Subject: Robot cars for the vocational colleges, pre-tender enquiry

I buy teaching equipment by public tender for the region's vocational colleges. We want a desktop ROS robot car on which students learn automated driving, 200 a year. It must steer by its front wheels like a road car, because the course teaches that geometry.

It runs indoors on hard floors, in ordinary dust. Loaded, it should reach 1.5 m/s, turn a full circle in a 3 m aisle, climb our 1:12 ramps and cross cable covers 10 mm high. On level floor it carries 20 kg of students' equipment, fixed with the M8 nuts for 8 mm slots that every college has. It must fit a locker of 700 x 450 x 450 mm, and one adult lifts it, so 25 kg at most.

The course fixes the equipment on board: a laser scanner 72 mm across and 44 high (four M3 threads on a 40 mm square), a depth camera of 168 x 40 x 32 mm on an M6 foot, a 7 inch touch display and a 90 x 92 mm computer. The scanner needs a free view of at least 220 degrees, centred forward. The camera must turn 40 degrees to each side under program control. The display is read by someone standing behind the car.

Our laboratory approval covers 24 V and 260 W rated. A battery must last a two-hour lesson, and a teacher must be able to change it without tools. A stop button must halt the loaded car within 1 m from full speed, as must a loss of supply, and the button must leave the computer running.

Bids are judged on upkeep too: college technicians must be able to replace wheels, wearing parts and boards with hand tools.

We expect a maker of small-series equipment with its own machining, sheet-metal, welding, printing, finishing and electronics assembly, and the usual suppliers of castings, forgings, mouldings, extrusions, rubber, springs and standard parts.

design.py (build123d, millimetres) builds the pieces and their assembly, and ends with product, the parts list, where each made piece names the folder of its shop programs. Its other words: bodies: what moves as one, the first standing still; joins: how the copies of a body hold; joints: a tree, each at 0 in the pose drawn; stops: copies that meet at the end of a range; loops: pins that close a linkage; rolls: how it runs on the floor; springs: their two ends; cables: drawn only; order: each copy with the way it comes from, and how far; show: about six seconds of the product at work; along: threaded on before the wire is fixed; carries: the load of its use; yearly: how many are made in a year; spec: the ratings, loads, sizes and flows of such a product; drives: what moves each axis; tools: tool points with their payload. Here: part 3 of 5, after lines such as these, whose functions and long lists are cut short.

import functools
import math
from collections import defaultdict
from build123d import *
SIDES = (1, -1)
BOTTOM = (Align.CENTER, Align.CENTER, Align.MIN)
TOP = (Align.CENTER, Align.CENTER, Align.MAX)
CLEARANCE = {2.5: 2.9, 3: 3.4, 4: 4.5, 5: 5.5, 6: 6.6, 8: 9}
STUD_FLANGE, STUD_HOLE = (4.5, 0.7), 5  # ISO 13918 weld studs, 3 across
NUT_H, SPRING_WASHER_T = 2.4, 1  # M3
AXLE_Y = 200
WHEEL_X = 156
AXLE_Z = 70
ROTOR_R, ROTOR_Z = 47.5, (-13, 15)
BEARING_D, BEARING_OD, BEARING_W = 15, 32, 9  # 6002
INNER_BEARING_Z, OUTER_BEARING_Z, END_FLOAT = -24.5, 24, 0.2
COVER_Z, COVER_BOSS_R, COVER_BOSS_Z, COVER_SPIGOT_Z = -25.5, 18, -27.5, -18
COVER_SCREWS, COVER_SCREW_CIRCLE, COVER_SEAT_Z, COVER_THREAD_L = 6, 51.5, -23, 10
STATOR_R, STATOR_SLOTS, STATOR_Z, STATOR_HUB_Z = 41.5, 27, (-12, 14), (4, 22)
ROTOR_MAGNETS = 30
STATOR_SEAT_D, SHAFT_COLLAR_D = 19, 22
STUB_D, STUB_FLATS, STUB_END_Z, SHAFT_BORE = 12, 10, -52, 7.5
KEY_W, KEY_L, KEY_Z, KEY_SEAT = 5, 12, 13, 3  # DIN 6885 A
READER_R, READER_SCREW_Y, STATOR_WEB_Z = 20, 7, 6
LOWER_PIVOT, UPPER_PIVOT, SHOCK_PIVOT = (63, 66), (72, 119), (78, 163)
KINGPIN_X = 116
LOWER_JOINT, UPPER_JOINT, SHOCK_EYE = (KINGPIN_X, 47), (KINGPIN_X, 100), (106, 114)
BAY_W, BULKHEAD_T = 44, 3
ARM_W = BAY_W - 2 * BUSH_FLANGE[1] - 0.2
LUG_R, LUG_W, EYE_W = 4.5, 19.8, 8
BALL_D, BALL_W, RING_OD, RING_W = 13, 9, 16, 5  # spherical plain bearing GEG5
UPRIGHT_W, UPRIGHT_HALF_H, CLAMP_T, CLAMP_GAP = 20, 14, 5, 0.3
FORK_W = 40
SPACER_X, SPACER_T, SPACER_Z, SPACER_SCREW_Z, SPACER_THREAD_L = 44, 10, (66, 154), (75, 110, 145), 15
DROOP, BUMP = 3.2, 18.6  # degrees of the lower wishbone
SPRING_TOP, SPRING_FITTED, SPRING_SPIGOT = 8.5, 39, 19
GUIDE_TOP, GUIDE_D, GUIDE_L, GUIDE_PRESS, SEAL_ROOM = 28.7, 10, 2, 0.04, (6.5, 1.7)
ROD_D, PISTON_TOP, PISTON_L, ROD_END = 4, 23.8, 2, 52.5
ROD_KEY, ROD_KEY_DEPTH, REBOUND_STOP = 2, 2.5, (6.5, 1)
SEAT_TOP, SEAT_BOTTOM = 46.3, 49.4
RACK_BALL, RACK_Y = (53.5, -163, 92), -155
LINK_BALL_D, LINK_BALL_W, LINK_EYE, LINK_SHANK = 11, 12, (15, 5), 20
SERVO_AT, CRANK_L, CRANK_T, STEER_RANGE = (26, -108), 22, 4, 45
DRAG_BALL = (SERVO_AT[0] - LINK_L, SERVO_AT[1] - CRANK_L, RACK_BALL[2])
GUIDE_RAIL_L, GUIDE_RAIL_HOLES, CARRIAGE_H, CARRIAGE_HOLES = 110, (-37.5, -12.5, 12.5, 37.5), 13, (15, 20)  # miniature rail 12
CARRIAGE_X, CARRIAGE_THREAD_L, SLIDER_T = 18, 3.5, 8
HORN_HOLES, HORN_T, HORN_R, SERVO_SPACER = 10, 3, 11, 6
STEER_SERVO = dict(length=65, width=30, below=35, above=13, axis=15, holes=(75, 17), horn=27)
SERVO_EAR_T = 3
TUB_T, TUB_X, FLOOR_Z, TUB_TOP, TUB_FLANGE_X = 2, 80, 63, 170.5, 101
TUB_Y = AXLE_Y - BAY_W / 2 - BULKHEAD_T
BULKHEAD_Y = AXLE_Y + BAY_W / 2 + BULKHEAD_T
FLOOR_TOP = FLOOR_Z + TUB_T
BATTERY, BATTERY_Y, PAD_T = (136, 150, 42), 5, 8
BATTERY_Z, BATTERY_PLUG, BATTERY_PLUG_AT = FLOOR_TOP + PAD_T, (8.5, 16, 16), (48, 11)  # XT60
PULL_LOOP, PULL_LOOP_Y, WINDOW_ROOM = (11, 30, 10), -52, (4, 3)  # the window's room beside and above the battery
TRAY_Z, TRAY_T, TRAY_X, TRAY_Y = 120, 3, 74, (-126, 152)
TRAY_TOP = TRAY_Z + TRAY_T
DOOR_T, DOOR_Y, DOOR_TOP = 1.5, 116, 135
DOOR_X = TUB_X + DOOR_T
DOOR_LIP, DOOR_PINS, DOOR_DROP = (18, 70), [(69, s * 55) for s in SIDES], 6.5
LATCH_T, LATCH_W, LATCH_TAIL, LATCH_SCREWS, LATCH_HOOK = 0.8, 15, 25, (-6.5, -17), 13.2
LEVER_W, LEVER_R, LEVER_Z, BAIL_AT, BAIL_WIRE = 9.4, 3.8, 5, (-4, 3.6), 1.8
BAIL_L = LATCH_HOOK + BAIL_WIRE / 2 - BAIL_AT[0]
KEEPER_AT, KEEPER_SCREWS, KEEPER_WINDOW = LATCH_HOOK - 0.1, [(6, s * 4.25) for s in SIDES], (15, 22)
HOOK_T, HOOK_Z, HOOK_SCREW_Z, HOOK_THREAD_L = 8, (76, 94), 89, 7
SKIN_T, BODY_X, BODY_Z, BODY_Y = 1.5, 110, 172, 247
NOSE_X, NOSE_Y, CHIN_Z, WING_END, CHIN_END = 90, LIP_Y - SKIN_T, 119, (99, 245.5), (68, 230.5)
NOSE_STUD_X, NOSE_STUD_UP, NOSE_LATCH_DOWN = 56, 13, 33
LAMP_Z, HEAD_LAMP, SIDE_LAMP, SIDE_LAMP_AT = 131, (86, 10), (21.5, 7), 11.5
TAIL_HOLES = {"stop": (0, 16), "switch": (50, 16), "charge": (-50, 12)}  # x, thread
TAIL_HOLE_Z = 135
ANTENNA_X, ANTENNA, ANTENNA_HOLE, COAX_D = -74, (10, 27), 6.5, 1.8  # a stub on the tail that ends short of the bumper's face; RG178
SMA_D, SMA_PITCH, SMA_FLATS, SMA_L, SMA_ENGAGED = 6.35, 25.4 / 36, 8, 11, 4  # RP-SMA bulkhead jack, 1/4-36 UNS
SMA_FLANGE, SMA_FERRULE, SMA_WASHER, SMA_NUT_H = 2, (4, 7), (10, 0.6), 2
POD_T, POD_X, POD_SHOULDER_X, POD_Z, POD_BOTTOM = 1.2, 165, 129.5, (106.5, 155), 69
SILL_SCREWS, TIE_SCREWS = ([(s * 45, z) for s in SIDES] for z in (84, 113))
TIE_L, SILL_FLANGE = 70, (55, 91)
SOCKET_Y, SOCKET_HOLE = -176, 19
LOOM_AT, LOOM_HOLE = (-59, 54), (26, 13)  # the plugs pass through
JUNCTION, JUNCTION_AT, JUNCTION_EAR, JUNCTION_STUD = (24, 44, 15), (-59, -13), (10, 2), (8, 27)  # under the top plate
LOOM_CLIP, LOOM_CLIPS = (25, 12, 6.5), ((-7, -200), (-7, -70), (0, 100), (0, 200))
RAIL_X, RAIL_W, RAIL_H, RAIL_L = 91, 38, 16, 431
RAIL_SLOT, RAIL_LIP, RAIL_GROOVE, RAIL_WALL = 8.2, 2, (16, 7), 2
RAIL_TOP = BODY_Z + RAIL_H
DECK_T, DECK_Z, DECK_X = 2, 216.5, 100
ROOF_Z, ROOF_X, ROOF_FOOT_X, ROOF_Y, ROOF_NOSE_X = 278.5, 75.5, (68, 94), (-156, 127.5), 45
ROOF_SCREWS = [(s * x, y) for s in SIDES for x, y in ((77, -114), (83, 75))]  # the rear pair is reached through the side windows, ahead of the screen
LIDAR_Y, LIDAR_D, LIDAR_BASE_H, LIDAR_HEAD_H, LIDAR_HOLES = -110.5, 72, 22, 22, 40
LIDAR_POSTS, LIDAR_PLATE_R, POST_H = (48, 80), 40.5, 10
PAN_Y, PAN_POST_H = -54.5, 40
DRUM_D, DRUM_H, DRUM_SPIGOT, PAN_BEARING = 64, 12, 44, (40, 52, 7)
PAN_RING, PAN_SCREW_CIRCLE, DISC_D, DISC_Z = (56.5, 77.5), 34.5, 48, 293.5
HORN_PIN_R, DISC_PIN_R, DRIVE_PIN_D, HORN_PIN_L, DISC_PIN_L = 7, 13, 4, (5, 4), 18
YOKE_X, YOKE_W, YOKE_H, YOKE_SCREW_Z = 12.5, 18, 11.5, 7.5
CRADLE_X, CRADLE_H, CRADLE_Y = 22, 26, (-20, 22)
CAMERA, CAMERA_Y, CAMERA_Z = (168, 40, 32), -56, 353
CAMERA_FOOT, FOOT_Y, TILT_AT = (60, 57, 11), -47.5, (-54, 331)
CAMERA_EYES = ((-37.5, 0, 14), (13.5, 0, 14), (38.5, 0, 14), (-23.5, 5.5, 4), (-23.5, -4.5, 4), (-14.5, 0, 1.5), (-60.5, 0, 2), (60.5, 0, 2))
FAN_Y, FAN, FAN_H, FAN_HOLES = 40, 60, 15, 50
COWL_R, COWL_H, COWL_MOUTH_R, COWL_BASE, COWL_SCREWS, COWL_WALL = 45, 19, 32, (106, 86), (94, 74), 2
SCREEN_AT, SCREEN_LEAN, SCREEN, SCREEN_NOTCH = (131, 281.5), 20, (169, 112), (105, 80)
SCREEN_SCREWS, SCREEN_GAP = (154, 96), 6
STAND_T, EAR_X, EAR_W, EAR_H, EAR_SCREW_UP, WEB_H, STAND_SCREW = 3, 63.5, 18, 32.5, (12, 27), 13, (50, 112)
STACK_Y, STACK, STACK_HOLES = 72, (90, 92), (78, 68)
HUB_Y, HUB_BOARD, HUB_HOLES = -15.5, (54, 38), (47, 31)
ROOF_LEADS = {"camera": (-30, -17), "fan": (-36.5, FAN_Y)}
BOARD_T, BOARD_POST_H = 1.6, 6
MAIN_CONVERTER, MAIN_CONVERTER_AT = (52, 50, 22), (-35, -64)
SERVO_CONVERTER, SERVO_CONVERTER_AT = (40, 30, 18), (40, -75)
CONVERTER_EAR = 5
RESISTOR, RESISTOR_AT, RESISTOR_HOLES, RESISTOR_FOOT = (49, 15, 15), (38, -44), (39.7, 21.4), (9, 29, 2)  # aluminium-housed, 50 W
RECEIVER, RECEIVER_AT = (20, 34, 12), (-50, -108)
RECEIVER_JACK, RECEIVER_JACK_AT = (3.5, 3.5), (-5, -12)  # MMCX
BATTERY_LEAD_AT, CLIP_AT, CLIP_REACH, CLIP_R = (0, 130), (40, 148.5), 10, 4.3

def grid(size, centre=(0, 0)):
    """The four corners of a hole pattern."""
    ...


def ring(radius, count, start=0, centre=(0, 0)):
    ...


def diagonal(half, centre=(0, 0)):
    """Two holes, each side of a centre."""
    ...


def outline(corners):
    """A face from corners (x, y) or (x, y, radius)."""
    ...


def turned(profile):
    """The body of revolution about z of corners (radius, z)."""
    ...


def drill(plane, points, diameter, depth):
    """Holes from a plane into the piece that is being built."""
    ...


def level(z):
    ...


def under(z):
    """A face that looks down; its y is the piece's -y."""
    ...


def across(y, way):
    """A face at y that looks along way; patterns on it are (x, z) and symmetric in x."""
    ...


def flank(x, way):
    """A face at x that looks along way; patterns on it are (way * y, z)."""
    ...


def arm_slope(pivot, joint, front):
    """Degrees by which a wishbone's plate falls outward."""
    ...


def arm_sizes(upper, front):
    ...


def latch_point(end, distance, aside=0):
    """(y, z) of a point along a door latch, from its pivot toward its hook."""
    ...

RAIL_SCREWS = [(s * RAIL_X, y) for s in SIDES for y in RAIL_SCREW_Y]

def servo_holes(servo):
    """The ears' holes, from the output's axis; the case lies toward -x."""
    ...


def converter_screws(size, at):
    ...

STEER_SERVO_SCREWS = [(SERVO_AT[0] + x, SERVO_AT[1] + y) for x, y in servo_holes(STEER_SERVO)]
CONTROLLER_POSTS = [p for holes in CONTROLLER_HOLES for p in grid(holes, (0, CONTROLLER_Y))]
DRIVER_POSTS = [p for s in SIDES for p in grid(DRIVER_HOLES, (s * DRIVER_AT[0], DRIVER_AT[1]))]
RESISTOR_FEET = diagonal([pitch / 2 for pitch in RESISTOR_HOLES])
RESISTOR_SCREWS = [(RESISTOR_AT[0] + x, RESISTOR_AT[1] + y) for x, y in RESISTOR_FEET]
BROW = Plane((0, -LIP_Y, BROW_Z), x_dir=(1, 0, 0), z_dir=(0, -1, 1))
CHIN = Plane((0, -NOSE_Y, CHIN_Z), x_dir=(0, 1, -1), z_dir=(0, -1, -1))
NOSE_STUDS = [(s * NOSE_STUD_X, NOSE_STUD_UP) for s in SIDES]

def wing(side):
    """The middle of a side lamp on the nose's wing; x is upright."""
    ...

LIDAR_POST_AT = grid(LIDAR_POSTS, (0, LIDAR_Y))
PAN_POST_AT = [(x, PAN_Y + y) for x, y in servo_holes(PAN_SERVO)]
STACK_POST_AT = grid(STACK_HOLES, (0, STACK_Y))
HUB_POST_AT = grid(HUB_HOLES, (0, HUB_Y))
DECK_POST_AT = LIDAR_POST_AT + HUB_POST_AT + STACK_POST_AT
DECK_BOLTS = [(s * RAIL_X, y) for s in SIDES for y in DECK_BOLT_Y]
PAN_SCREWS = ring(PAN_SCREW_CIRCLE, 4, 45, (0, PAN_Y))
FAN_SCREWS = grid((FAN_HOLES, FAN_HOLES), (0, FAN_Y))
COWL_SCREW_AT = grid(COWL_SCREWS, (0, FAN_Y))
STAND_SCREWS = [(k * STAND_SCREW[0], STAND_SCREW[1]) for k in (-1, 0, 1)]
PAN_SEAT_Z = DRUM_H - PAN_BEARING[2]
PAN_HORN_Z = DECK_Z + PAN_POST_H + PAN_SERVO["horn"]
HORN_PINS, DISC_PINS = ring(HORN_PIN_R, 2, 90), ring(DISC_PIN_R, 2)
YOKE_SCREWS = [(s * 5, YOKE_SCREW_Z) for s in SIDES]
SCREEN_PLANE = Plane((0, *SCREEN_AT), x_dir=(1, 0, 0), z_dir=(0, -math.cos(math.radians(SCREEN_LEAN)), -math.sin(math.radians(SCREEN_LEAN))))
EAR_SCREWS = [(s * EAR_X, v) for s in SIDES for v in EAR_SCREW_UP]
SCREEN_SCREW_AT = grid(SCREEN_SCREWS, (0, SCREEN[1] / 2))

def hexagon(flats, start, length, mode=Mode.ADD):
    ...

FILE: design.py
def make_guide_rail():
    with BuildPart() as rail:
        Box(GUIDE_RAIL_L, 12, 8, align=BOTTOM)
        with Locations((0, 6, 5.5), (0, -6, 5.5)):
            Box(GUIDE_RAIL_L, 2, 2, mode=Mode.SUBTRACT)
        drill(level(8), [(x, 0) for x in GUIDE_RAIL_HOLES], 3.5, 8)
        drill(level(8), [(x, 0) for x in GUIDE_RAIL_HOLES], 6, 4.5)
    return rail.part


def make_carriage():
    with BuildPart() as carriage:
        with Locations((0, 0, CARRIAGE_H)):
            Box(34.7, 27, CARRIAGE_H - 3, align=TOP)
        Box(40, 12.1, 8.05, align=BOTTOM, mode=Mode.SUBTRACT)
        with Locations((0, 5.6, 5.5), (0, -5.6, 5.5)):
            Box(34.7, 1.1, 1.9)
        drill(level(CARRIAGE_H), grid(CARRIAGE_HOLES), 3, CARRIAGE_THREAD_L)
    return carriage.part


# ---------------------------------------------------------------- bought: drives

def make_stator():
    """27 wound teeth on a carrier with a solid web."""
    middle, stack, yoke = sum(STATOR_Z) / 2, STATOR_Z[1] - STATOR_Z[0], 28
    with BuildPart() as stator:
        add(turned([(STATOR_SEAT_D / 2 - 0.01, STATOR_HUB_Z[0]), (15, STATOR_HUB_Z[0]), (15, STATOR_WEB_Z), (yoke - 3, STATOR_WEB_Z), (yoke - 3, STATOR_Z[0]), (yoke, STATOR_Z[0]),
                    (yoke, STATOR_Z[1]), (15, STATOR_Z[1]), (15, STATOR_HUB_Z[1]), (STATOR_SEAT_D / 2 - 0.01, STATOR_HUB_Z[1])]))
        with PolarLocations(yoke + 6, STATOR_SLOTS), Locations((0, 0, middle)):
            Box(13, 3.5, stack)
            with Locations((-0.5, 0, 0)):
                Box(9.5, 6, stack + 6)  # coil
            with Locations((STATOR_R - yoke - 7.2, 0, 0)):
                Box(2, 7.5, stack)  # shoe
        with Locations((STATOR_SEAT_D / 2, 0, sum(STATOR_HUB_Z) / 2)):
            Box(2 * (KEY_W - KEY_SEAT + 0.3), KEY_W, STATOR_HUB_Z[1] - STATOR_HUB_Z[0], mode=Mode.SUBTRACT)
        with Locations((READER_R + 1, 0, STATOR_WEB_Z)):  # terminal block for phases and Hall sensors
            Box(6, 12, 8, align=TOP)
        drill(under(STATOR_WEB_Z), [(-READER_R, s * READER_SCREW_Y) for s in SIDES], 3, STATOR_Z[1] - STATOR_WEB_Z)
    return stator.part


def make_rotor():
    with BuildPart() as rotor:
        with BuildSketch(level(ROTOR_Z[0])):
            Circle(ROTOR_R - 0.03)
            Circle(ROTOR_R - 2.8, mode=Mode.SUBTRACT)
            with PolarLocations(STATOR_R + 2, ROTOR_MAGNETS):
                Rectangle(3, 7.5)
        extrude(amount=ROTOR_Z[1] - ROTOR_Z[0])
    return rotor.part


def make_encoder_reader():
    tip = INNER_BEARING_Z + BEARING_W + 0.8
    with BuildPart() as reader:
        with Locations((-READER_R, 0, STATOR_WEB_Z)):
            Box(5, 19, 2, align=TOP)
            with Locations((-1.5, 0, 0)):
                Box(5, 7, STATOR_WEB_Z - tip, align=TOP)
        drill(level(STATOR_WEB_Z), [(-READER_R, s * READER_SCREW_Y) for s in SIDES], CLEARANCE[3], 2)
    return reader.part


def make_servo_case(servo):
    """The ears' seat is z = 0 and the output points along +z; the ears lie on the side of the seat that faces their screws."""
    centre = servo["axis"] - servo["length"] / 2
    with BuildPart() as case:
        with BuildSketch(level(-servo["below"])):
            with Locations((centre, 0)):
                RectangleRounded(servo["length"], servo["width"], 1.5)
        extrude(amount=servo["below"] + servo["above"])
        with Locations((centre, 0, -SERVO_EAR_T * (servo is STEER_SERVO))):
            Box(servo["holes"][0] + 7, servo["width"] - 2, SERVO_EAR_T, align=BOTTOM)
        Cylinder(6.5, servo["above"] + 1.6, align=BOTTOM)
        drill(level(SERVO_EAR_T), servo_holes(servo), 4.4 if servo is STEER_SERVO else CLEARANCE[3], 2 * SERVO_EAR_T)
        drill(level(servo["above"] + 1.6), [(0, 0)], 6.05, 8)
    return case.part


def make_servo_output(servo, holes, saver=False):
    """The spline shaft with the round horn that it is sold with."""
    top, neck = servo["horn"], servo["above"] + 1.7
    with BuildPart() as output:
        add(turned([(0, neck - 8), (3, neck - 8), (3, neck), (4.5, neck), (4.5, top - HORN_T), (HORN_R, top - HORN_T), (HORN_R, top), (0, top)]))
        if saver:  # a sprung cam between spline and horn gives way to a blow on a wheel; drawn in one piece with them
            with Locations((0, 0, neck + 0.5)):
                Cylinder(HORN_R, top - HORN_T - neck - 1.5, align=BOTTOM)
        drill(level(top), holes, 3, HORN_T)
    return output.part


def make_fan_frame():
    with BuildPart() as frame:
        with BuildSketch():
            RectangleRounded(FAN, FAN, 4.5)
            Circle(FAN / 2 - 1.2, mode=Mode.SUBTRACT)
        extrude(amount=FAN_H)
        with BuildSketch(level(FAN_H)):  # struts and rings are its finger guard
            for radius in (23.5, 18):
                Circle(radius)
                Circle(radius - 1.2, mode=Mode.SUBTRACT)
            Circle(12.5)
            Rectangle(FAN - 1, 2.5)
            Rectangle(2.5, FAN - 1)
        extrude(amount=-1.5)
        with Locations((0, 0, FAN_H)):
            Cylinder(4, FAN_H - 4, align=TOP)
        drill(level(FAN_H), grid((FAN_HOLES, FAN_HOLES)), CLEARANCE[3], FAN_H)
    return frame.part


def make_fan_rotor():
    with BuildPart() as rotor:
        with Locations((0, 0, 2)):
            Cylinder(12.5, FAN_H - 4.5, align=BOTTOM)
        with PolarLocations(19.5, 7), Locations(Location((0, 0, FAN_H / 2 - 0.3), (40, 0, 0))):
            Box(16, 12, 0.9)
        drill(level(FAN_H), [(0, 0)], 8.05, FAN_H - 3.9)
    return rotor.part


# ---------------------------------------------------------------- bought: electrics and sensors

def make_block(size, radius=2):
    with BuildPart() as block:
        with BuildSketch():
            RectangleRounded(size[0], size[1], radius)
        extrude(amount=size[2])
    return block.part


def make_battery():
    with BuildPart() as battery:
        with BuildSketch():
            RectangleRounded(*BATTERY[:2], 6)
        extrude(amount=BATTERY[2])
        with Locations((BATTERY[0] / 2, *BATTERY_PLUG_AT)):  # the plug lies along its left end, behind the door
            Box(*BATTERY_PLUG, align=(Align.MIN, Align.CENTER, Align.CENTER))
        reach, width, height = PULL_LOOP
        with BuildSketch(level(BATTERY[2] / 2)):  # a webbing loop at each end
            with Locations((0, PULL_LOOP_Y)):
                RectangleRounded(BATTERY[0] + 2 * reach, width, 6)
                RectangleRounded(BATTERY[0] + 2 * reach - 2, width - 2, 5, mode=Mode.SUBTRACT)
        extrude(amount=height / 2, both=True)
    return battery.part


def make_converter(size):
    with BuildPart() as converter:
        Box(*size, align=BOTTOM)
        Box(size[0] + 4 * CONVERTER_EAR, 12, 2, align=BOTTOM)
        with Locations((0, 0, size[2])), GridLocations(6, 0, int(size[0] / 6), 1):
            Box(3, size[1], 8, mode=Mode.SUBTRACT)
        drill(level(2), converter_screws(size, (0, 0)), CLEARANCE[3], 2)
    return converter.part


def make_brake_resistor():
    with BuildPart() as resistor:
        Box(*RESISTOR, align=BOTTOM)
        with Locations(*[(x, math.copysign(RESISTOR_FOOT[1] / 4, y)) for x, y in RESISTOR_FEET]):
            Box(RESISTOR_FOOT[0], RESISTOR_FOOT[1] / 2, RESISTOR_FOOT[2], align=BOTTOM)
        with Locations(Location((0, 0, RESISTOR[2] / 2), (0, 90, 0))):  # its two terminals
            Cylinder(1.5, RESISTOR[0] + 20)
        drill(level(RESISTOR_FOOT[2]), RESISTOR_FEET, 3.2, RESISTOR_FOOT[2])
    return resistor.part


def make_junction_block():
    """It hangs under a sheet at z = 0."""
    with BuildPart() as block:
        Box(*JUNCTION, align=TOP)
        Box(JUNCTION[0] + 2, JUNCTION[1] + 2 * JUNCTION_EAR[0], JUNCTION_EAR[1], align=TOP)
        drill(level(0), diagonal(JUNCTION_STUD), STUD_HOLE, JUNCTION_EAR[1])
    return block.part


def make_radio_receiver():
    with BuildPart() as receiver:
        add(make_block(RECEIVER))
        with Locations((*RECEIVER_JACK_AT, RECEIVER[2])):
            Cylinder(RECEIVER_JACK[0] / 2, RECEIVER_JACK[1], align=BOTTOM)
    return receiver.part


def make_antenna_jack():
    """Its flange bears on the inside of a panel at z = 0."""
    with BuildPart() as jack:
        add(turned([(0, 0), (SMA_D / 2, 0), (SMA_D / 2, SMA_L - 0.5), (SMA_D / 2 - 0.5, SMA_L), (0, SMA_L)]))
        hexagon(SMA_FLATS, -SMA_FLANGE, SMA_FLANGE)
        Cylinder(SMA_FERRULE[0] / 2, SMA_FLANGE + SMA_FERRULE[1], align=TOP)
    return jack.part


def make_antenna():
    radius, length = ANTENNA[0] / 2, ANTENNA[1]
    with BuildPart() as antenna:
        add(turned([(0, 0), (radius, 0), (radius, length / 3), (radius - 1, length, 2), (0, length)]))
        drill(under(0), [(0, 0)], SMA_D, SMA_ENGAGED)
    return antenna.part


def make_panel_part(d, length, head):
    """A threaded barrel through a panel at z = 0, with head corners (radius, z) above it."""
    with BuildPart() as part:
        add(turned([(0, -length), (d / 2 - 1, -length), (d / 2 - 1, -10), (d / 2, -10), (d / 2, 0), *head, (0, head[-1][1])]))
    return part.part


STOP_HEAD = [(10, 0), (10, 5), (6.5, 5), (6.5, 13), (15, 13, 1.5), (15, 27, 7)]
SWITCH_HEAD = [(9.5, 0), (9.5, 1), (8.5, 1.8), (6, 1.8), (6, 2.5)]
CHARGE_HEAD = [(6.9, 0), (6.9, 2), (3.15, 2), (3.15, -8)]
SOCKET_HEAD = [(13.5, 0), (13.5, 0.8), (11, 0.8), (11, 4), (12.5, 4), (12.5, 5.5), (11.5, 6.5)]


def make_lidar_base():
    with BuildPart() as base:
        Cylinder(LIDAR_D / 2, LIDAR_BASE_H, align=BOTTOM)
        chamfer(base.edges().group_by(Axis.Z)[-1], 0.5)
        drill(level(LIDAR_BASE_H), [(0, 0)], 20.05, 12)
        drill(under(0), grid((LIDAR_HOLES, LIDAR_HOLES)), 3, 6)
    return base.part


def make_lidar_head():
    r, z = LIDAR_D / 2, LIDAR_BASE_H + 0.4
    with BuildPart() as head:
        add(turned([(0, z - 12.3), (10, z - 12.3), (10, z), (r - 0.5, z), (r, z + 0.5), (r, z + 6), (r - 0.6, z + 7.5), (r - 1.6, z + 16, 6), (r - 5, z + LIDAR_HEAD_H, 5), (0, z + LIDAR_HEAD_H)]))
        for turn in (32, -21):  # the laser's and the receiver's windows
            with BuildSketch(Plane(Rot(0, 0, turn) * across(6 - r, -1).location)):
                with Locations((0, z + 12)):
                    SlotOverall(18, 9)
            extrude(amount=8, mode=Mode.SUBTRACT)
    return head.part


def make_camera():
    """The origin is the middle of the housing; a lug below it turns in the foot."""
    length, depth, height = CAMERA
    pivot = (TILT_AT[0] - CAMERA_Y, TILT_AT[1] - CAMERA_Z)
    with BuildPart() as camera:
        with BuildSketch(Plane.XZ):
            SlotOverall(length, height)
        extrude(amount=depth / 2, both=True)
        fillet(camera.faces().filter_by(Axis.Y).edges(), 1)
        with BuildSketch(across(-depth / 2, -1)):
            SlotOverall(length - 4, height - 4)
            SlotOverall(length - 5.5, height - 5.5, mode=Mode.SUBTRACT)
        extrude(amount=-0.5, mode=Mode.SUBTRACT)
        for x, z, diameter in CAMERA_EYES:
            drill(across(-depth / 2, -1), [(x, z)], diameter, 1)
        with BuildSketch(Plane.YZ):
            add(outline([(pivot[0] - 10, -height / 2), (pivot[0] - 9, pivot[1] + 2), (pivot[0] - 4, pivot[1] - 4, 3), (pivot[0] + 4, pivot[1] - 4, 3), (pivot[0] + 9, pivot[1] + 2), (pivot[0] + 10, -height / 2)]))
        extrude(amount=22, both=True)
        with Locations(Location((0, *pivot), (0, 90, 0))):
            Cylinder(1.5, 52)
    return camera.part


def make_camera_foot():
    width, depth, height = CAMERA_FOOT
    pivot = (TILT_AT[0] - FOOT_Y, TILT_AT[1] - DISC_Z - CRADLE_H)
    with BuildPart() as foot:
        with BuildSketch(Plane.XZ):
            with Locations((0, height / 2)):
                RectangleRounded(width, height, height / 2 - 0.5)
        extrude(amount=depth / 2, both=True)
        fillet(foot.faces().filter_by(Axis.Y).edges(), 1.5)
        with Locations(Location((0, *pivot), (0, 90, 0))):
            Cylinder(3.5, 52)
        with Locations((0, *pivot)):
            Box(44, 26, 11, mode=Mode.SUBTRACT)
        with Locations(Location((0, *pivot), (0, 90, 0))):
            Cylinder(1.5, 53, mode=Mode.SUBTRACT)
        with Locations((0, depth / 2 - 8, height / 2)):  # seam of the folding clip
            Box(width + 1, 1, height + 1, mode=Mode.SUBTRACT)
            Box(width - 5, 1, height - 3)
        drill(under(0), [(0, FOOT_Y - PAN_Y)], 6, 5.5)
    return foot.part


def make_display():
    """In the screen plate's frame: carrier, glass, four tapped bosses and the driver board."""
    back = -DECK_T - SCREEN_GAP
    with BuildPart() as display:
        with Locations((0, SCREEN[1] / 2 - 1, back)):
            Box(SCREEN[0] - 1, SCREEN[1] - 2, 2, align=TOP)
        with Locations((0, SCREEN[1] / 2 + 1, back - 2)):
            Box(SCREEN[0] - 6, SCREEN[1] - 14, 2.5, align=TOP)
        with Locations((0, SCREEN[1] / 2 + 1, back - 4.5)):
            Box(SCREEN[0] - 1, SCREEN[1] - 8, 4.5, align=TOP)
        with Locations(*[(x, y, back) for x, y in SCREEN_SCREW_AT]):
            Cylinder(3, SCREEN_GAP, align=BOTTOM)
        drill(level(-DECK_T), SCREEN_SCREW_AT, 3, SCREEN_GAP + 1)
        with Locations((0, 77, back)):
            Box(93, 66, SCREEN_GAP + DECK_T + 1, align=BOTTOM)
        drill(level(1), grid((76, 54), (0, 74)), 2.7, 3)
        for v, size in ((93, 16), (76, 10), (62.5, 10), (51, 8)):  # sockets
            with Locations((-41, v, 1)):
                Box(6, size, 6, mode=Mode.SUBTRACT)
    return display.part


def make_computer():
    with BuildPart() as computer:
        Box(*STACK, BOARD_T, align=BOTTOM)
        with Locations((0, -3, BOARD_T)):
            Box(60, 58, 17, align=BOTTOM)
        with Locations((0, -3, BOARD_T + 17)), GridLocations(5, 0, 11, 1):
            Box(2.5, 58, 20, mode=Mode.SUBTRACT)
        with Locations(*[(x, STACK[1] / 2 - 7, BOARD_T) for x in (-25, -8, 9, 26)]):
            Box(15, 18, 9.5, align=BOTTOM)
        drill(level(BOARD_T), grid(STACK_HOLES), 3.2, BOARD_T)
    return computer.part


def make_usb_hub():
    with BuildPart() as hub:
        Box(*HUB_BOARD, BOARD_T, align=BOTTOM)
        with Locations((19, 0, BOARD_T), (-19, 0, BOARD_T)):
            Box(16, 15, 11, align=BOTTOM)
        with Locations((0, -11, BOARD_T)):
            Box(26, 14, 7, align=BOTTOM)
        drill(level(BOARD_T), grid(HUB_HOLES), 3.2, BOARD_T)
    return hub.part


# ---------------------------------------------------------------- where each copy goes, in the order of assembly

PLACES, BODIES = defaultdict(list), {"frame": []}
JOINS, JOINTS, LOOPS, STOPS, SPRINGS, DRIVES, ORDER = [], [], [], [], [], [], []
X, Y, Z = Vector(1, 0, 0), Vector(0, 1, 0), Vector(0, 0, 1)
CORNERS = {"front left": (1, -1), "front right": (-1, -1), "rear left": (1, 1), "rear right": (-1, 1)}
RIDE_HEIGHT = {"front left suspension": 0, "front right suspension": 0}


def xyz(v):
    return [round(c, 4) for c in v]

def facing(point, way, x_dir=None):
    return Plane(point, x_dir=x_dir, z_dir=way).location


def flipped(points):
    """A pattern as it lies on a face that looks down."""
    return [(x, -y) for x, y in points]


def z_of(place):
    return Plane(place).z_dir


def copy(piece, place, body="frame"):
    PLACES[piece].append(place)
    name = f"{piece}-{len(PLACES[piece])}"
    BODIES.setdefault(body, []).append(name)
    return name


class Bench:
    """Steps of assembly; a named bench is a group that is built aside."""

    def __init__(self, name=None):
        self.name, self.steps, self.groups = name, [], []

    def put(self, what, way=None, travel=40, **more):
        if isinstance(what, Bench):
            ORDER.append({"group": what.name, "steps": what.steps})
            names = ["@" + what.name]
        else:
            names = what if isinstance(what, list) else [what]
        step = {"put": names, **more}
        if isinstance(way, list):
            step["path"] = [xyz(move) for move in way]
        elif way is not None:
            step.update({"from": xyz(way), "travel": travel})
        self.steps.append(step)
        return what

    def add(self, piece, place, way=None, travel=40, body="frame", join=None, **more):
        name = self.put(copy(piece, place, body), way, travel, **more)
        if join:
            JOINS.append([name, *join])
        return name

    def drive(self, piece, face, points, travel=30, body="frame", join=None):
        """Screws, nuts or posts that go straight onto a face."""
        face = face if isinstance(face, Location) else face.location
        names = self.put([copy(piece, face * Pos(*p), body) for p in points], z_of(face), travel)
        JOINS.extend([name, *join] for name in names if join)
        return names

    def unit(self, parts, place, way=None, travel=40):
        """The parts (piece, body) of one bought unit."""
        return self.put([copy(piece, place, body) for piece, body in parts], way, travel)

    def clinch(self, d, sheet, face, points):
        # They go in before a powder coat, with their threads plugged, and after anodising; listed with the assembly
        self.drive(f"Clinch nut M{d}", face, points, 6, join=(sheet, "press"))


def joint(name, kind, on, moves, at, axis, **more):
    JOINTS.append({"name": name, "type": kind, "on": on, "moves": moves, "at": xyz(at), "axis": xyz(axis), **more})


def loop(first, second, at, axis, **more):
    LOOPS.append({"between": [first, second], "at": xyz(at), "axis": xyz(axis), **more})


def corner_point(corner, xz):
    side, end = CORNERS[corner]
    return Vector(side * xz[0], end * AXLE_Y, xz[1])


def build_wheel(corner):
    side, end = CORNERS[corner]
    out, wheel, upright = X * side, f"{corner} wheel", f"{corner} upright"
    hub = facing(corner_point(corner, (WHEEL_X, AXLE_Z)), out, -Y)
    bench, axle, lid = Bench(f"{corner} wheel"), Bench(f"{corner} shaft"), Bench(f"{corner} cover")
    rings = [("Wheel bearing outer ring", wheel), ("Wheel bearing inner ring", upright)]
    shell = bench.add("Hub shell", hub, body=wheel)
    tyre = bench.add("Tyre", hub, -out, 60, wheel)  # its ribs and the cover hold it
    outer = bench.unit(rings, hub * Pos(0, 0, OUTER_BEARING_Z), -out, 70)
    shaft = axle.add("Wheel shaft", hub, body=upright)
    cover = lid.add("Hub cover", hub, body=wheel)
    inner = lid.unit(rings, hub * Pos(0, 0, INNER_BEARING_Z), out, 20)
    JOINS.extend([[outer[0], shell, "press"], [inner[0], cover, "press"]])  # the shaft slides into the inner rings, so that no press goes through the balls
    if end > 0:
        rotor = bench.add("Motor rotor", hub, -out, 50, wheel, (shell, "glue"))
        axle.add("Key", hub * facing((STATOR_SEAT_D / 2 - KEY_SEAT, 0, KEY_Z), X, Z), -Y, 15, upright)
        stator = axle.add("Motor stator", hub, out, 60, upright, (shaft, "press"))
        axle.add("Encoder reader", hub, -out, 70, upright)
        axle.drive("Screw M3x8", hub * under(STATOR_WEB_Z - 2).location, [(-READER_R, s * READER_SCREW_Y) for s in SIDES], 70, upright)
        axle.add("Lead sleeve", hub * Pos(0, 0, STUB_END_Z), -out, 15, upright, (shaft, "press"))
        lid.add("Encoder ring", hub * Pos(0, 0, COVER_SPIGOT_Z), out, 10, wheel, (cover, "glue"))
        DRIVES.append({"joint": wheel, "by": [stator, rotor], "rated": 3.9, "peak": 10, "speed": 1476, "brake": False})
    bench.put(axle, -out, 70)
    bench.put(lid, -out, 50)
    bench.drive("Screw M3x10", hub * under(COVER_SEAT_Z).location, ring(COVER_SCREW_CIRCLE, COVER_SCREWS), 20, wheel)
    joint(wheel, "hinge", upright, wheel, hub.position, X)
    return bench, tyre


def build_shock(corner):
    side, _ = CORNERS[corner]
    top, eye = corner_point(corner, SHOCK_PIVOT), corner_point(corner, SHOCK_EYE)
    up, damper, piston = (top - eye).normalized(), f"{corner} damper", f"{corner} piston"
    place = facing(top, up, Y.cross(up))
    bench = Bench(f"{corner} coil-over")
    body = bench.add("Damper body", place, body=damper)
    bench.add("Rod seal", place * Pos(0, 0, -GUIDE_TOP - GUIDE_L - SEAL_ROOM[1] / 2), up, 30, damper)
    guide = bench.add("Rod guide", place, up, 30, damper, (body, "press"))
    plunger = Bench(f"{corner} piston")
    rod = plunger.add("Piston rod", place, body=piston)
    rebound = plunger.add("Rebound stop", place * Pos(0, 0, -PISTON_TOP - PISTON_L - REBOUND_STOP[1]), -up, 35, piston, (rod, "press"))
    bench.put(plunger, up, 50)
    bump = bench.add("Bump stop", place * Pos(0, 0, -SEAT_TOP), -up, 15, piston, (rod, "press"))
    bench.add("Spring seat", place, -up, 15, piston)
    spring = bench.add("Coil spring", place * Pos(0, 0, -SPRING_TOP - SPRING_FITTED), up, 50, damper)
    bench.add("Diaphragm", place * Pos(0, 0, -SPRING_TOP), up, 15, damper)  # on a filling of 500 cSt silicone oil, which is left undrawn
    bench.add("Damper cap", place, up, 15, damper)
    joint(damper, "hinge", "frame", damper, top, Y)
    joint(piston, "slide", damper, piston, eye, up)
    loop(piston, f"{corner} upper arm", eye, Y)
    STOPS.extend([{"joint": f"{corner} suspension", "at": -DROOP, "between": [rebound, guide]}, {"joint": f"{corner} suspension", "at": BUMP, "between": [bump, body]}])
    SPRINGS.append({"copy": spring, "from": [damper, xyz(top - up * SPRING_TOP)], "to": [piston, xyz(top - up * (SPRING_TOP + SPRING_FITTED))]})
    return bench


def pivot_pin(bench, length, centre, head_way, body="frame"):
    bench.add(f"Pivot pin 6x{length}", facing(centre + head_way * length / 2, head_way), head_way, length + 15, body)
    bench.add("Washer M5", facing(centre - head_way * length / 2, -head_way), -head_way, 15, body)
    bench.add("Lock nut M5", facing(centre - head_way * (length / 2 + 1), -head_way), -head_way, 15, body)


def bushes(bench, part, centre, width, body):
    for way in (Y, -Y):
        bench.add("Bush", facing(centre + way * width / 2, way), way, 12, body, (part, "press"))


def build_corner(axle, corner):
    side, end = CORNERS[corner]
    front, out, upright, pin = end < 0, X * side, f"{corner} upright", BAY_W + 2 * BULKHEAD_T
    for upper, (pivot, tip) in enumerate(((LOWER_PIVOT, LOWER_JOINT), (UPPER_PIVOT, UPPER_JOINT))):
        body, at = f"{corner} {'upper' if upper else 'lower'} arm", corner_point(corner, pivot)
        place = Pos(at) * Rot(0, 0, 90 - 90 * side) * Rot(0, arm_slope(pivot, tip, front), 0)
        bench = Bench(body)
        arm = bench.add(f"{'Front' if front else 'Rear'} {'upper' if upper else 'lower'} wishbone", place, body=body)
        bushes(bench, arm, at, ARM_W, body)
        if front:
            reach, drop, bottom, _ = arm_sizes(upper, front)
            race = copy("Ball joint ring", place * Pos(reach, 0, drop), body)
            bench.put([race, copy("Ball joint ball", Pos(corner_point(corner, tip)), upright)], -z_of(place), 20)
            JOINS.append([race, arm, "press"])
        axle.put(bench, out, 50)
        pivot_pin(axle, pin, at, Y * end * (1 if upper else -1))
    centre, low, high = (corner_point(corner, p) for p in ((KINGPIN_X, AXLE_Z), LOWER_JOINT, UPPER_JOINT))
    joint(f"{corner} suspension", "hinge", "frame", f"{corner} lower arm", corner_point(corner, LOWER_PIVOT), -Y * side, range=[-DROOP, BUMP])
    joint(f"{corner} upper arm", "hinge", "frame", f"{corner} upper arm", corner_point(corner, UPPER_PIVOT), -Y * side)
    if front:
        axle.add("Left knuckle" if side > 0 else "Right knuckle", Pos(centre), Y, 70, upright)
        for at, way in ((low, -Z), (high, Z)):
            axle.add("Screw M5x20", facing(at + way * BALL_W / 2, way), way, 30, upright)
        joint(f"{corner} kingpin", "ball", f"{corner} lower arm", upright, low, Z)
        loop(f"{corner} upper arm", upright, high, Z, type="ball")
    else:
        bench = Bench(upright)
        part = bench.add("Rear upright", Pos(centre), body=upright)
        for at in (low, high):
            bushes(bench, part, at, UPRIGHT_W, upright)
        axle.put(bench, out, 50)
        for at, arm in ((low, "lower"), (high, "upper")):
            pivot_pin(axle, FORK_W, at, -Y, f"{corner} {arm} arm")
        joint(f"{corner} upright", "hinge", f"{corner} lower arm", upright, low, Y)
        loop(f"{corner} upper arm", upright, high, Y)
    axle.put(build_shock(corner), (out + Z * 1.2).normalized(), 60)
    top = corner_point(corner, SHOCK_PIVOT)
    for way in (Y, -Y):
        axle.add("Shock spacer", facing(top + way * (EYE_W / 2 + 0.1), way), Z, 30)
    pivot_pin(axle, pin, top, Y * end)
    axle.add("Eye pin", facing(corner_point(corner, SHOCK_EYE) - Y * side * LUG_W / 2, -Y * side), -Y * side, 30, f"{corner} upper arm")


def build_axle(end):
    axle = Bench("front axle" if end < 0 else "rear axle")
    inner, outer = across(end * TUB_Y, -end), across(end * BULKHEAD_Y, end)
    axle.add("Bulkhead", inner.offset(-BULKHEAD_T).location)
    axle.put([copy("Bay wall", Pos(s * SPACER_X, end * AXLE_Y, 0)) for s in SIDES], Y * end, 20)
    axle.drive("Button screw M5x12", inner, [(s * SPACER_X, SPACER_SCREW_Z[1]) for s in SIDES])
    plate = Bench(f"outer bulkhead {end}")
    plate.add("Bulkhead", outer.offset(-BULKHEAD_T).location)
    plate.add("Nose hook", Rot(0, 0, 90 + 90 * end), Y * end, 20)
    plate.drive("Button screw M4x8", across(end * (BULKHEAD_Y - BULKHEAD_T), -end), [(0, HOOK_SCREW_Z)])
    axle.put(plate, Y * end, 20)
    axle.drive("Button screw M5x12", outer, [(s * SPACER_X, z) for s in SIDES for z in SPACER_SCREW_Z[1:]])
    for corner in CORNERS:
        if CORNERS[corner][1] == end:
            build_corner(axle, corner)
    return axle


def build_link(name, ends):
    """A rod between two balls, each (centre, body that it is bolted to)."""
    (a, on), (b, to) = ends
    bench, along = Bench(name), (b - a).normalized()
    sideways = Z.cross(along).normalized()
    bench.add("Link rod", facing((a + b) / 2 + along * 15, along), body=name)
    for (centre, body), way in zip(ends, (along, -along)):
        bench.add("Jam nut M4", facing(centre + way * LINK_SHANK, way), -way, 15, name)
        bench.put([copy("Link eye", facing(centre, along.cross(sideways), way), name), copy("Link ball", Pos(centre), body)], -way, 15)
    joint(name, "ball", on, name, a, along)
    loop(name, to, b, along, type="ball")
    return bench


def latch_place(side, end):
    pivot, hook = (Vector(side * TUB_X, *latch_point(end, d)) for d in (0, 1))
    return facing(pivot, X * side, hook - pivot)


def fit_latch(car, place, rise=0):
    """Its hook stands so much higher than its base."""
    along, out = Plane(place).x_dir, z_of(place)
    pivot = Pos(BAIL_AT[0], 0, BAIL_AT[1])
    swung = place * pivot * Rot(0, -math.degrees(math.asin(rise / BAIL_L)), 0) * pivot.inverse()
    car.put([copy("Latch base", place), copy("Latch lever", place), copy("Latch bail", swung)], [along * 2.2 + out * 1.8, out * 14])
    for x in LATCH_SCREWS:
        car.add("Button screw M2.5x5", place * Pos(x, 0, LATCH_T), [out * 5.3, -along * (LATCH_TAIL + x + 4), out * 15])


def build_door(side):
    """Door and side cover come off as one."""
    turn, out, inside = Rot(0, 0, 90 - 90 * side), X * side, flank(side * TUB_X, -side)
    door, pod, shelf = (Bench(f"{name} {side}") for name in ("battery door", "side cover", "sill"))
    cover, sill = pod.add("Side cover", turn), shelf.add("Sill", turn)
    shelf.clinch(3, sill, flank(side * (DOOR_X + POD_T), side), SILL_SCREWS)
    pod.put(shelf, -out, 60)
    JOINS.append([sill, cover, "weld"])
    wall, gap = flank(side * (POD_X - POD_T), -side), POD_X - POD_T - DOOR_X - TIE_L
    pod.drive("Weld stud M3x16", wall, TIE_SCREWS, 90, join=(cover, "weld"))  # the ties are set on their studs and locked by the nuts
    pod.drive("Nut M3", wall.offset(gap - NUT_H), TIE_SCREWS, 80)
    pod.drive("Cover tie", wall.offset(gap), TIE_SCREWS, 80)
    sheet = door.add("Battery door", turn)
    door.drive("Weld pin 3x6", turn * Pos(0, 0, FLOOR_Z), DOOR_PINS, 15, join=(sheet, "weld"))
    for end in SIDES:
        place = latch_place(side, end) * Pos(KEEPER_AT, 0, DOOR_T)
        door.add("Door keeper", place, out, 15)
        door.drive("Button screw M2.5x6", place * Pos(0, 0, LATCH_T), KEEPER_SCREWS, 15)
        door.drive("Lock nut M2.5", place * under(-DOOR_T).location, KEEPER_SCREWS, 15)
    door.put(pod, out, 40)
    door.drive("Button screw M3x5", inside, SILL_SCREWS + TIE_SCREWS, 15)
    door.add("Door buffer", facing((side * TUB_X, BATTERY_Y, BATTERY_Z + BATTERY[2] / 2), -out, Y), -out, 20, join=(sheet, "glue"))
    return door


def build_tray():
    tray, top = Bench("tray"), level(TRAY_TOP)
    plate = tray.add("Tray", Pos(0, 0, TRAY_Z))
    tray.add("Tray grommet", Pos(*BATTERY_LEAD_AT, TRAY_TOP) * Rot(0, 0, 90), Z, 10, join=(plate, "snap"))
    tray.drive("Servo spacer", top, STEER_SERVO_SCREWS)
    seat = TRAY_TOP + SERVO_SPACER
    servo = tray.unit([("Steering servo", "frame"), ("Steering servo horn", "crank")], facing((*SERVO_AT, seat), -Z, X), Z, 40)
    tray.drive("Button screw M4x20", level(seat + SERVO_EAR_T), STEER_SERVO_SCREWS, 50)
    tray.drive("Lock nut M4", under(TRAY_Z), flipped(STEER_SERVO_SCREWS))
    crank_z = seat - STEER_SERVO["horn"] - CRANK_T
    tray.add("Steering crank", Pos(*SERVO_AT, crank_z), -Z, 20, "crank")
    for piece, z in (("Spring washer M3", crank_z), ("Screw M3x8", crank_z - SPRING_WASHER_T)):
        tray.drive(piece, facing((*SERVO_AT, z), -Z, X), grid((HORN_HOLES, HORN_HOLES)), 20, "crank")
    crank_ball = Vector(SERVO_AT[0], *DRAG_BALL[1:])
    joint("steering", "hinge", "frame", "crank", (*SERVO_AT, crank_z), Z, range=[-STEER_RANGE, STEER_RANGE], after=RIDE_HEIGHT)
    joint("rack", "slide", "frame", "rack", (0, RACK_Y, FLOOR_TOP + 5), X)
    tray.put(build_link("drag link", ((crank_ball, "crank"), (Vector(DRAG_BALL), "rack"))), -Z, 30)
    tray.add("Screw M4x16", facing(crank_ball - Z * LINK_BALL_W / 2, -Z), -Z, 25, "crank")
    DRIVES.append({"joint": "steering", "by": servo, "rated": 2.5, "peak": 8, "speed": 250, "brake": False})
    for piece, size, at in (("Main converter", MAIN_CONVERTER, MAIN_CONVERTER_AT), ("Servo converter", SERVO_CONVERTER, SERVO_CONVERTER_AT)):
        tray.add(piece, Pos(*at, TRAY_TOP), Z)
        tray.drive("Button screw M3x5", level(TRAY_TOP + 2), converter_screws(size, at))
    tray.add("Brake resistor", Pos(*RESISTOR_AT, TRAY_TOP), Z)
    tray.drive("Button screw M3x5", level(TRAY_TOP + RESISTOR_FOOT[2]), RESISTOR_SCREWS)
    tray.add("Radio receiver", Pos(*RECEIVER_AT, TRAY_TOP), Z, join=(plate, "glue"))
    tray.drive("Board post", top, CONTROLLER_POSTS + DRIVER_POSTS)
    return tray


def build_end_panel(end):
    turn, bench = Rot(0, 0, 90 + 90 * end), Bench("nose" if end < 0 else "tail")
    face = turn * across(-NOSE_Y, -1).location
    panel = bench.add("Nose panel" if end < 0 else "Tail panel", turn)
    bench.clinch(2.5, panel, turn * CHIN.location * under(-SKIN_T).location, [(NOSE_LATCH_DOWN + x, 0) for x in LATCH_SCREWS])
    lamps = [("Side", turn * wing(s).location) for s in SIDES] + [("Head", face * Pos(0, LAMP_Z))] * (end < 0)
    for kind, place in lamps:
        lamp = bench.add(f"{kind} lamp", place * Pos(0, 0, -SKIN_T) * Rot(180, 0, 0), -z_of(place), 30, join=(panel, "glue"))
        bench.add(f"{kind} lamp lens", place * Pos(0, 0, -SKIN_T), z_of(place), 10, join=(lamp, "glue"))
    if end > 0:
        for piece, (at, d) in zip(("Stop button", "Main switch", "Charge socket"), TAIL_HOLES.values()):
            place = face * Pos(at, TAIL_HOLE_Z)
            bench.add(piece, place, Y, 40)
            bench.add(f"Panel nut M{d}", place * Pos(0, 0, -SKIN_T) * Rot(180, 0, 0), -Y, 40)
        place = face * Pos(-ANTENNA_X, TAIL_HOLE_Z)
        bench.add("Antenna jack", place * Pos(0, 0, -SKIN_T), -Y)
        for piece, z in (("Jack washer", 0), ("Jack nut", SMA_WASHER[1]), ("Antenna", SMA_L - SKIN_T - SMA_ENGAGED)):
            bench.add(piece, place * Pos(0, 0, z), Y)
    return bench


def build_roof():
    roof, below = Bench("roof"), under(ROOF_Z - DECK_T)
    sheet = roof.add("Roof", Pos())
    roof.clinch(4, sheet, below, flipped(PAN_SCREWS))
    roof.clinch(3, sheet, below, flipped(FAN_SCREWS + COWL_SCREW_AT))
    for piece, lead in (("Camera grommet", "camera"), ("Fan grommet", "fan")):
        roof.add(piece, Pos(*ROOF_LEADS[lead], ROOF_Z), Z, 10, join=(sheet, "snap"))
    fan = roof.unit([("Fan frame", "frame"), ("Fan rotor", "fan")], Pos(0, FAN_Y, ROOF_Z), Z)
    roof.drive("Button screw M3x20", level(ROOF_Z + FAN_H), FAN_SCREWS)
    roof.add("Fan cowl", Pos(0, FAN_Y, ROOF_Z), Z)
    roof.drive("Screw M3x6", level(ROOF_Z + COWL_WALL), COWL_SCREW_AT)
    joint("fan", "hinge", "frame", "fan", (0, FAN_Y, ROOF_Z + FAN_H / 2), Z)
    DRIVES.append({"joint": "fan", "by": fan, "rated": 0.002, "peak": 0.004, "speed": 21000, "brake": False})
    roof.put(build_screen(), Z)
    roof.drive("Screw M4x12", level(ROOF_Z + STAND_T), STAND_SCREWS, 15)  # dropped in under the screen; the nuts are tightened from below
    roof.drive("Lock nut M4", below, flipped(STAND_SCREWS))
    return roof


def build_turntable():
    """The bearing goes onto the disc by its inner ring, and then into the drum by its outer one."""
    bench, seat = Bench("turntable"), Pos(0, PAN_Y, ROOF_Z + PAN_SEAT_Z)
    disc = bench.add("Pan disc", seat, body="turntable")
    bench.drive("Disc pin", Pos(0, PAN_Y, DISC_Z - DISC_PIN_L), DISC_PINS, 25, "turntable", (disc, "press"))
    outer, inner = bench.unit([("Pan bearing outer ring", "frame"), ("Pan bearing inner ring", "turntable")], seat, -Z, 25)
    drum = bench.add("Pan drum", Pos(0, PAN_Y, ROOF_Z), -Z, 25)
    JOINS.extend([[disc, inner, "press"], [outer, drum, "press"]])
    return bench


def build_screen():
    screen, forward = Bench("screen"), SCREEN_PLANE.z_dir
    plate = screen.add("Screen plate", SCREEN_PLANE.location)
    screen.clinch(3, plate, SCREEN_PLANE.location * under(-DECK_T).location, flipped(EAR_SCREWS))
    screen.add("Display", SCREEN_PLANE.location, -forward, 20)
    screen.drive("Screw M3x8", SCREEN_PLANE, SCREEN_SCREW_AT)
    screen.add("Screen stand", Pos(), forward)
    screen.drive("Screw M3x8", SCREEN_PLANE.offset(STAND_T), EAR_SCREWS, 15)
    return screen


def build_deck():
    deck, top, first = Bench("sensor deck"), level(DECK_Z), DECK_Z + POST_H
    sheet = deck.add("Deck", Pos())
    deck.clinch(4, sheet, under(DECK_Z - DECK_T), flipped(ROOF_SCREWS))
    deck.add("Deck grommet", Pos(*LOOM_AT, DECK_Z) * Rot(0, 0, 90), Z, 10, join=(sheet, "snap"))
    deck.drive("Deck post", top, DECK_POST_AT)
    deck.drive("Servo post", top, PAN_POST_AT)
    deck.drive("Lock nut M3", under(DECK_Z - DECK_T), flipped(DECK_POST_AT + PAN_POST_AT))
    lidar = Bench("lidar")
    lidar.add("Lidar plate", Pos(0, LIDAR_Y, first))
    scanner = lidar.unit([("Lidar base", "frame"), ("Lidar head", "lidar head")], Pos(0, LIDAR_Y, first + DECK_T), Z)
    lidar.drive("Screw M3x6", facing((0, LIDAR_Y, first), -Z, X), grid((LIDAR_HOLES, LIDAR_HOLES)))
    joint("lidar", "hinge", "frame", "lidar head", (0, LIDAR_Y, first + LIDAR_BASE_H), Z)
    DRIVES.append({"joint": "lidar", "by": scanner, "rated": 0.01, "peak": 0.03, "speed": 3600, "brake": False})
    deck.put(lidar, Z, 60)
    deck.drive("Screw M3x6", level(first + DECK_T), LIDAR_POST_AT, 60)
    servo = deck.unit([("Pan servo", "frame"), ("Pan servo horn", "turntable")], Pos(0, PAN_Y, DECK_Z + PAN_POST_H), Z, 50)
    deck.drive("Screw M3x8", level(DECK_Z + PAN_POST_H + SERVO_EAR_T), PAN_POST_AT)
    deck.add("Pan coupling", Pos(0, PAN_Y, PAN_HORN_Z), Z, 20, "turntable")
    deck.drive("Horn pin", Pos(0, PAN_Y, PAN_HORN_Z + HORN_PIN_L[0]), HORN_PINS, 20, "turntable")
    deck.add("USB hub", Pos(0, HUB_Y, first), Z, 60)
    deck.drive("Screw M3x6", level(first + BOARD_T), HUB_POST_AT, 60)
    z = first
    for piece, t in (("Deck power board", BOARD_T), ("Computer plate", SKIN_T)):
        deck.add(piece, Pos(0, STACK_Y, z), Z)
        deck.drive("Deck post", level(z + t), STACK_POST_AT)
        z += t + POST_H
    deck.add("Computer", Pos(0, STACK_Y, z), Z)
    deck.drive("Screw M3x6", level(z + BOARD_T), STACK_POST_AT)
    deck.put(build_roof(), Z, 80)
    deck.drive("Screw M4x6", level(DECK_Z + DECK_T), ROOF_SCREWS, 180)
    deck.put(build_turntable(), Z)
    deck.add("Pan ring", Pos(0, PAN_Y, ROOF_Z + DRUM_H), Z)
    deck.drive("Screw M4x20", level(ROOF_Z + DRUM_H + DECK_T), PAN_SCREWS)
    deck.add("Pan yoke", Pos(0, PAN_Y, DISC_Z), Z, 30, "turntable")
    deck.drive("Screw M3x8", level(DISC_Z + DECK_T), grid((HORN_HOLES, HORN_HOLES), (0, PAN_Y)), 40, "turntable")
    joint("camera pan", "hinge", "frame", "turntable", (0, PAN_Y, ROOF_Z + DRUM_H), Z, range=[-45, 45])
    DRIVES.append({"joint": "camera pan", "by": servo, "rated": 0.6, "peak": 2, "speed": 300, "brake": False})
    head = Bench("camera head")
    head.add("Camera cradle", Pos(0, PAN_Y, DISC_Z), body="turntable")
    camera = head.put([copy("Camera foot", Pos(0, FOOT_Y, DISC_Z + CRADLE_H), "turntable"), copy("Camera", Pos(0, CAMERA_Y, CAMERA_Z), "camera")], Z)
    head.add("Screw M6x12", facing((0, PAN_Y, DISC_Z + YOKE_H + 7.5), -Z), -Z, 35, "turntable")
    joint("camera tilt", "hinge", "turntable", "camera", (0, *TILT_AT), X, range=[-20, 20], holds_by=camera)
    deck.put(head, Z)
    for side in SIDES:
        for y, z in YOKE_SCREWS:
            nut = facing((side * (YOKE_X - DECK_T), PAN_Y + y, DISC_Z + z), -X * side, Y)
            deck.add("Nut M3", nut, Y * math.copysign(1, y), 25, "turntable")
        deck.drive("Screw M3x10", Pos(0, PAN_Y, DISC_Z) * flank(side * (CRADLE_X - 4), side).location, YOKE_SCREWS, 15, "turntable")
    for x, y in DECK_BOLTS:  # their nuts are run on loosely here; a key through the deck tightens them on the rails
        deck.add("Screw M8x10", Pos(x, y, RAIL_TOP + DECK_T), [Z * 11, Y * math.copysign(40, y)])
    deck.put([copy("Slot nut", Pos(x, y, RAIL_TOP - RAIL_LIP)) for x, y in DECK_BOLTS], -Z, 15)
    return deck


def build_shell():
    """Top plate, nose, tail, rails and deck lift off as one when the two chin latches are open."""
    shell, ceiling = Bench("body shell"), under(BODY_Z - SKIN_T)
    plate = shell.add("Top plate", Pos())
    brows = {end: Rot(0, 0, 90 + 90 * end) * BROW.location for end in SIDES}
    inside_studs, junction_studs = flipped(NOSE_STUDS), flipped(diagonal(JUNCTION_STUD, JUNCTION_AT))
    for brow in brows.values():  # stud-welded before the coat
        shell.drive("Weld stud M3x8", brow * under(-SKIN_T).location, inside_studs, 15, join=(plate, "weld"))
    shell.drive("Weld stud M3x8", ceiling, junction_studs, 15, join=(plate, "weld"))
    rails = shell.put([copy("Rail", Pos(s * RAIL_X, 0, BODY_Z)) for s in SIDES], Z)
    shell.drive("Screw M4x8", ceiling, flipped(RAIL_SCREWS))
    shell.add("Accessory socket", Pos(0, SOCKET_Y, BODY_Z), Z)
    shell.add(f"Panel nut M{SOCKET_HOLE}", facing((0, SOCKET_Y, BODY_Z - SKIN_T), -Z), -Z)
    shell.add("Top plate grommet", Pos(*LOOM_AT, BODY_Z) * Rot(0, 0, 90), Z, 10, join=(plate, "snap"))
    shell.add("Junction block", Pos(*JUNCTION_AT, BODY_Z - SKIN_T), -Z)
    shell.drive("Washer M3", ceiling.offset(JUNCTION_EAR[1]), junction_studs)
    shell.drive("Lock nut M3", ceiling.offset(JUNCTION_EAR[1] + 0.5), junction_studs)
    for at in LOOM_CLIPS:
        shell.add("Loom clip", Pos(*at, BODY_Z - SKIN_T), -Z, join=(plate, "glue"))
    for end, brow in brows.items():
        shell.put(build_end_panel(end), -z_of(brow), 60)
        shell.drive("Washer M3", brow * under(-2 * SKIN_T).location, inside_studs, 15)
        shell.drive("Lock nut M3", brow * under(-2 * SKIN_T - 0.5).location, inside_studs, 15)
    shell.put(build_deck(), Y, RAIL_L)
    for side, rail in zip(SIDES, rails):
        for end in SIDES:
            shell.add("Rail cap", Pos(side * RAIL_X, end * RAIL_L / 2, BODY_Z) * Rot(0, 0, 90 + 90 * end), Y * end, 50, join=(rail, "snap"))
    return shell
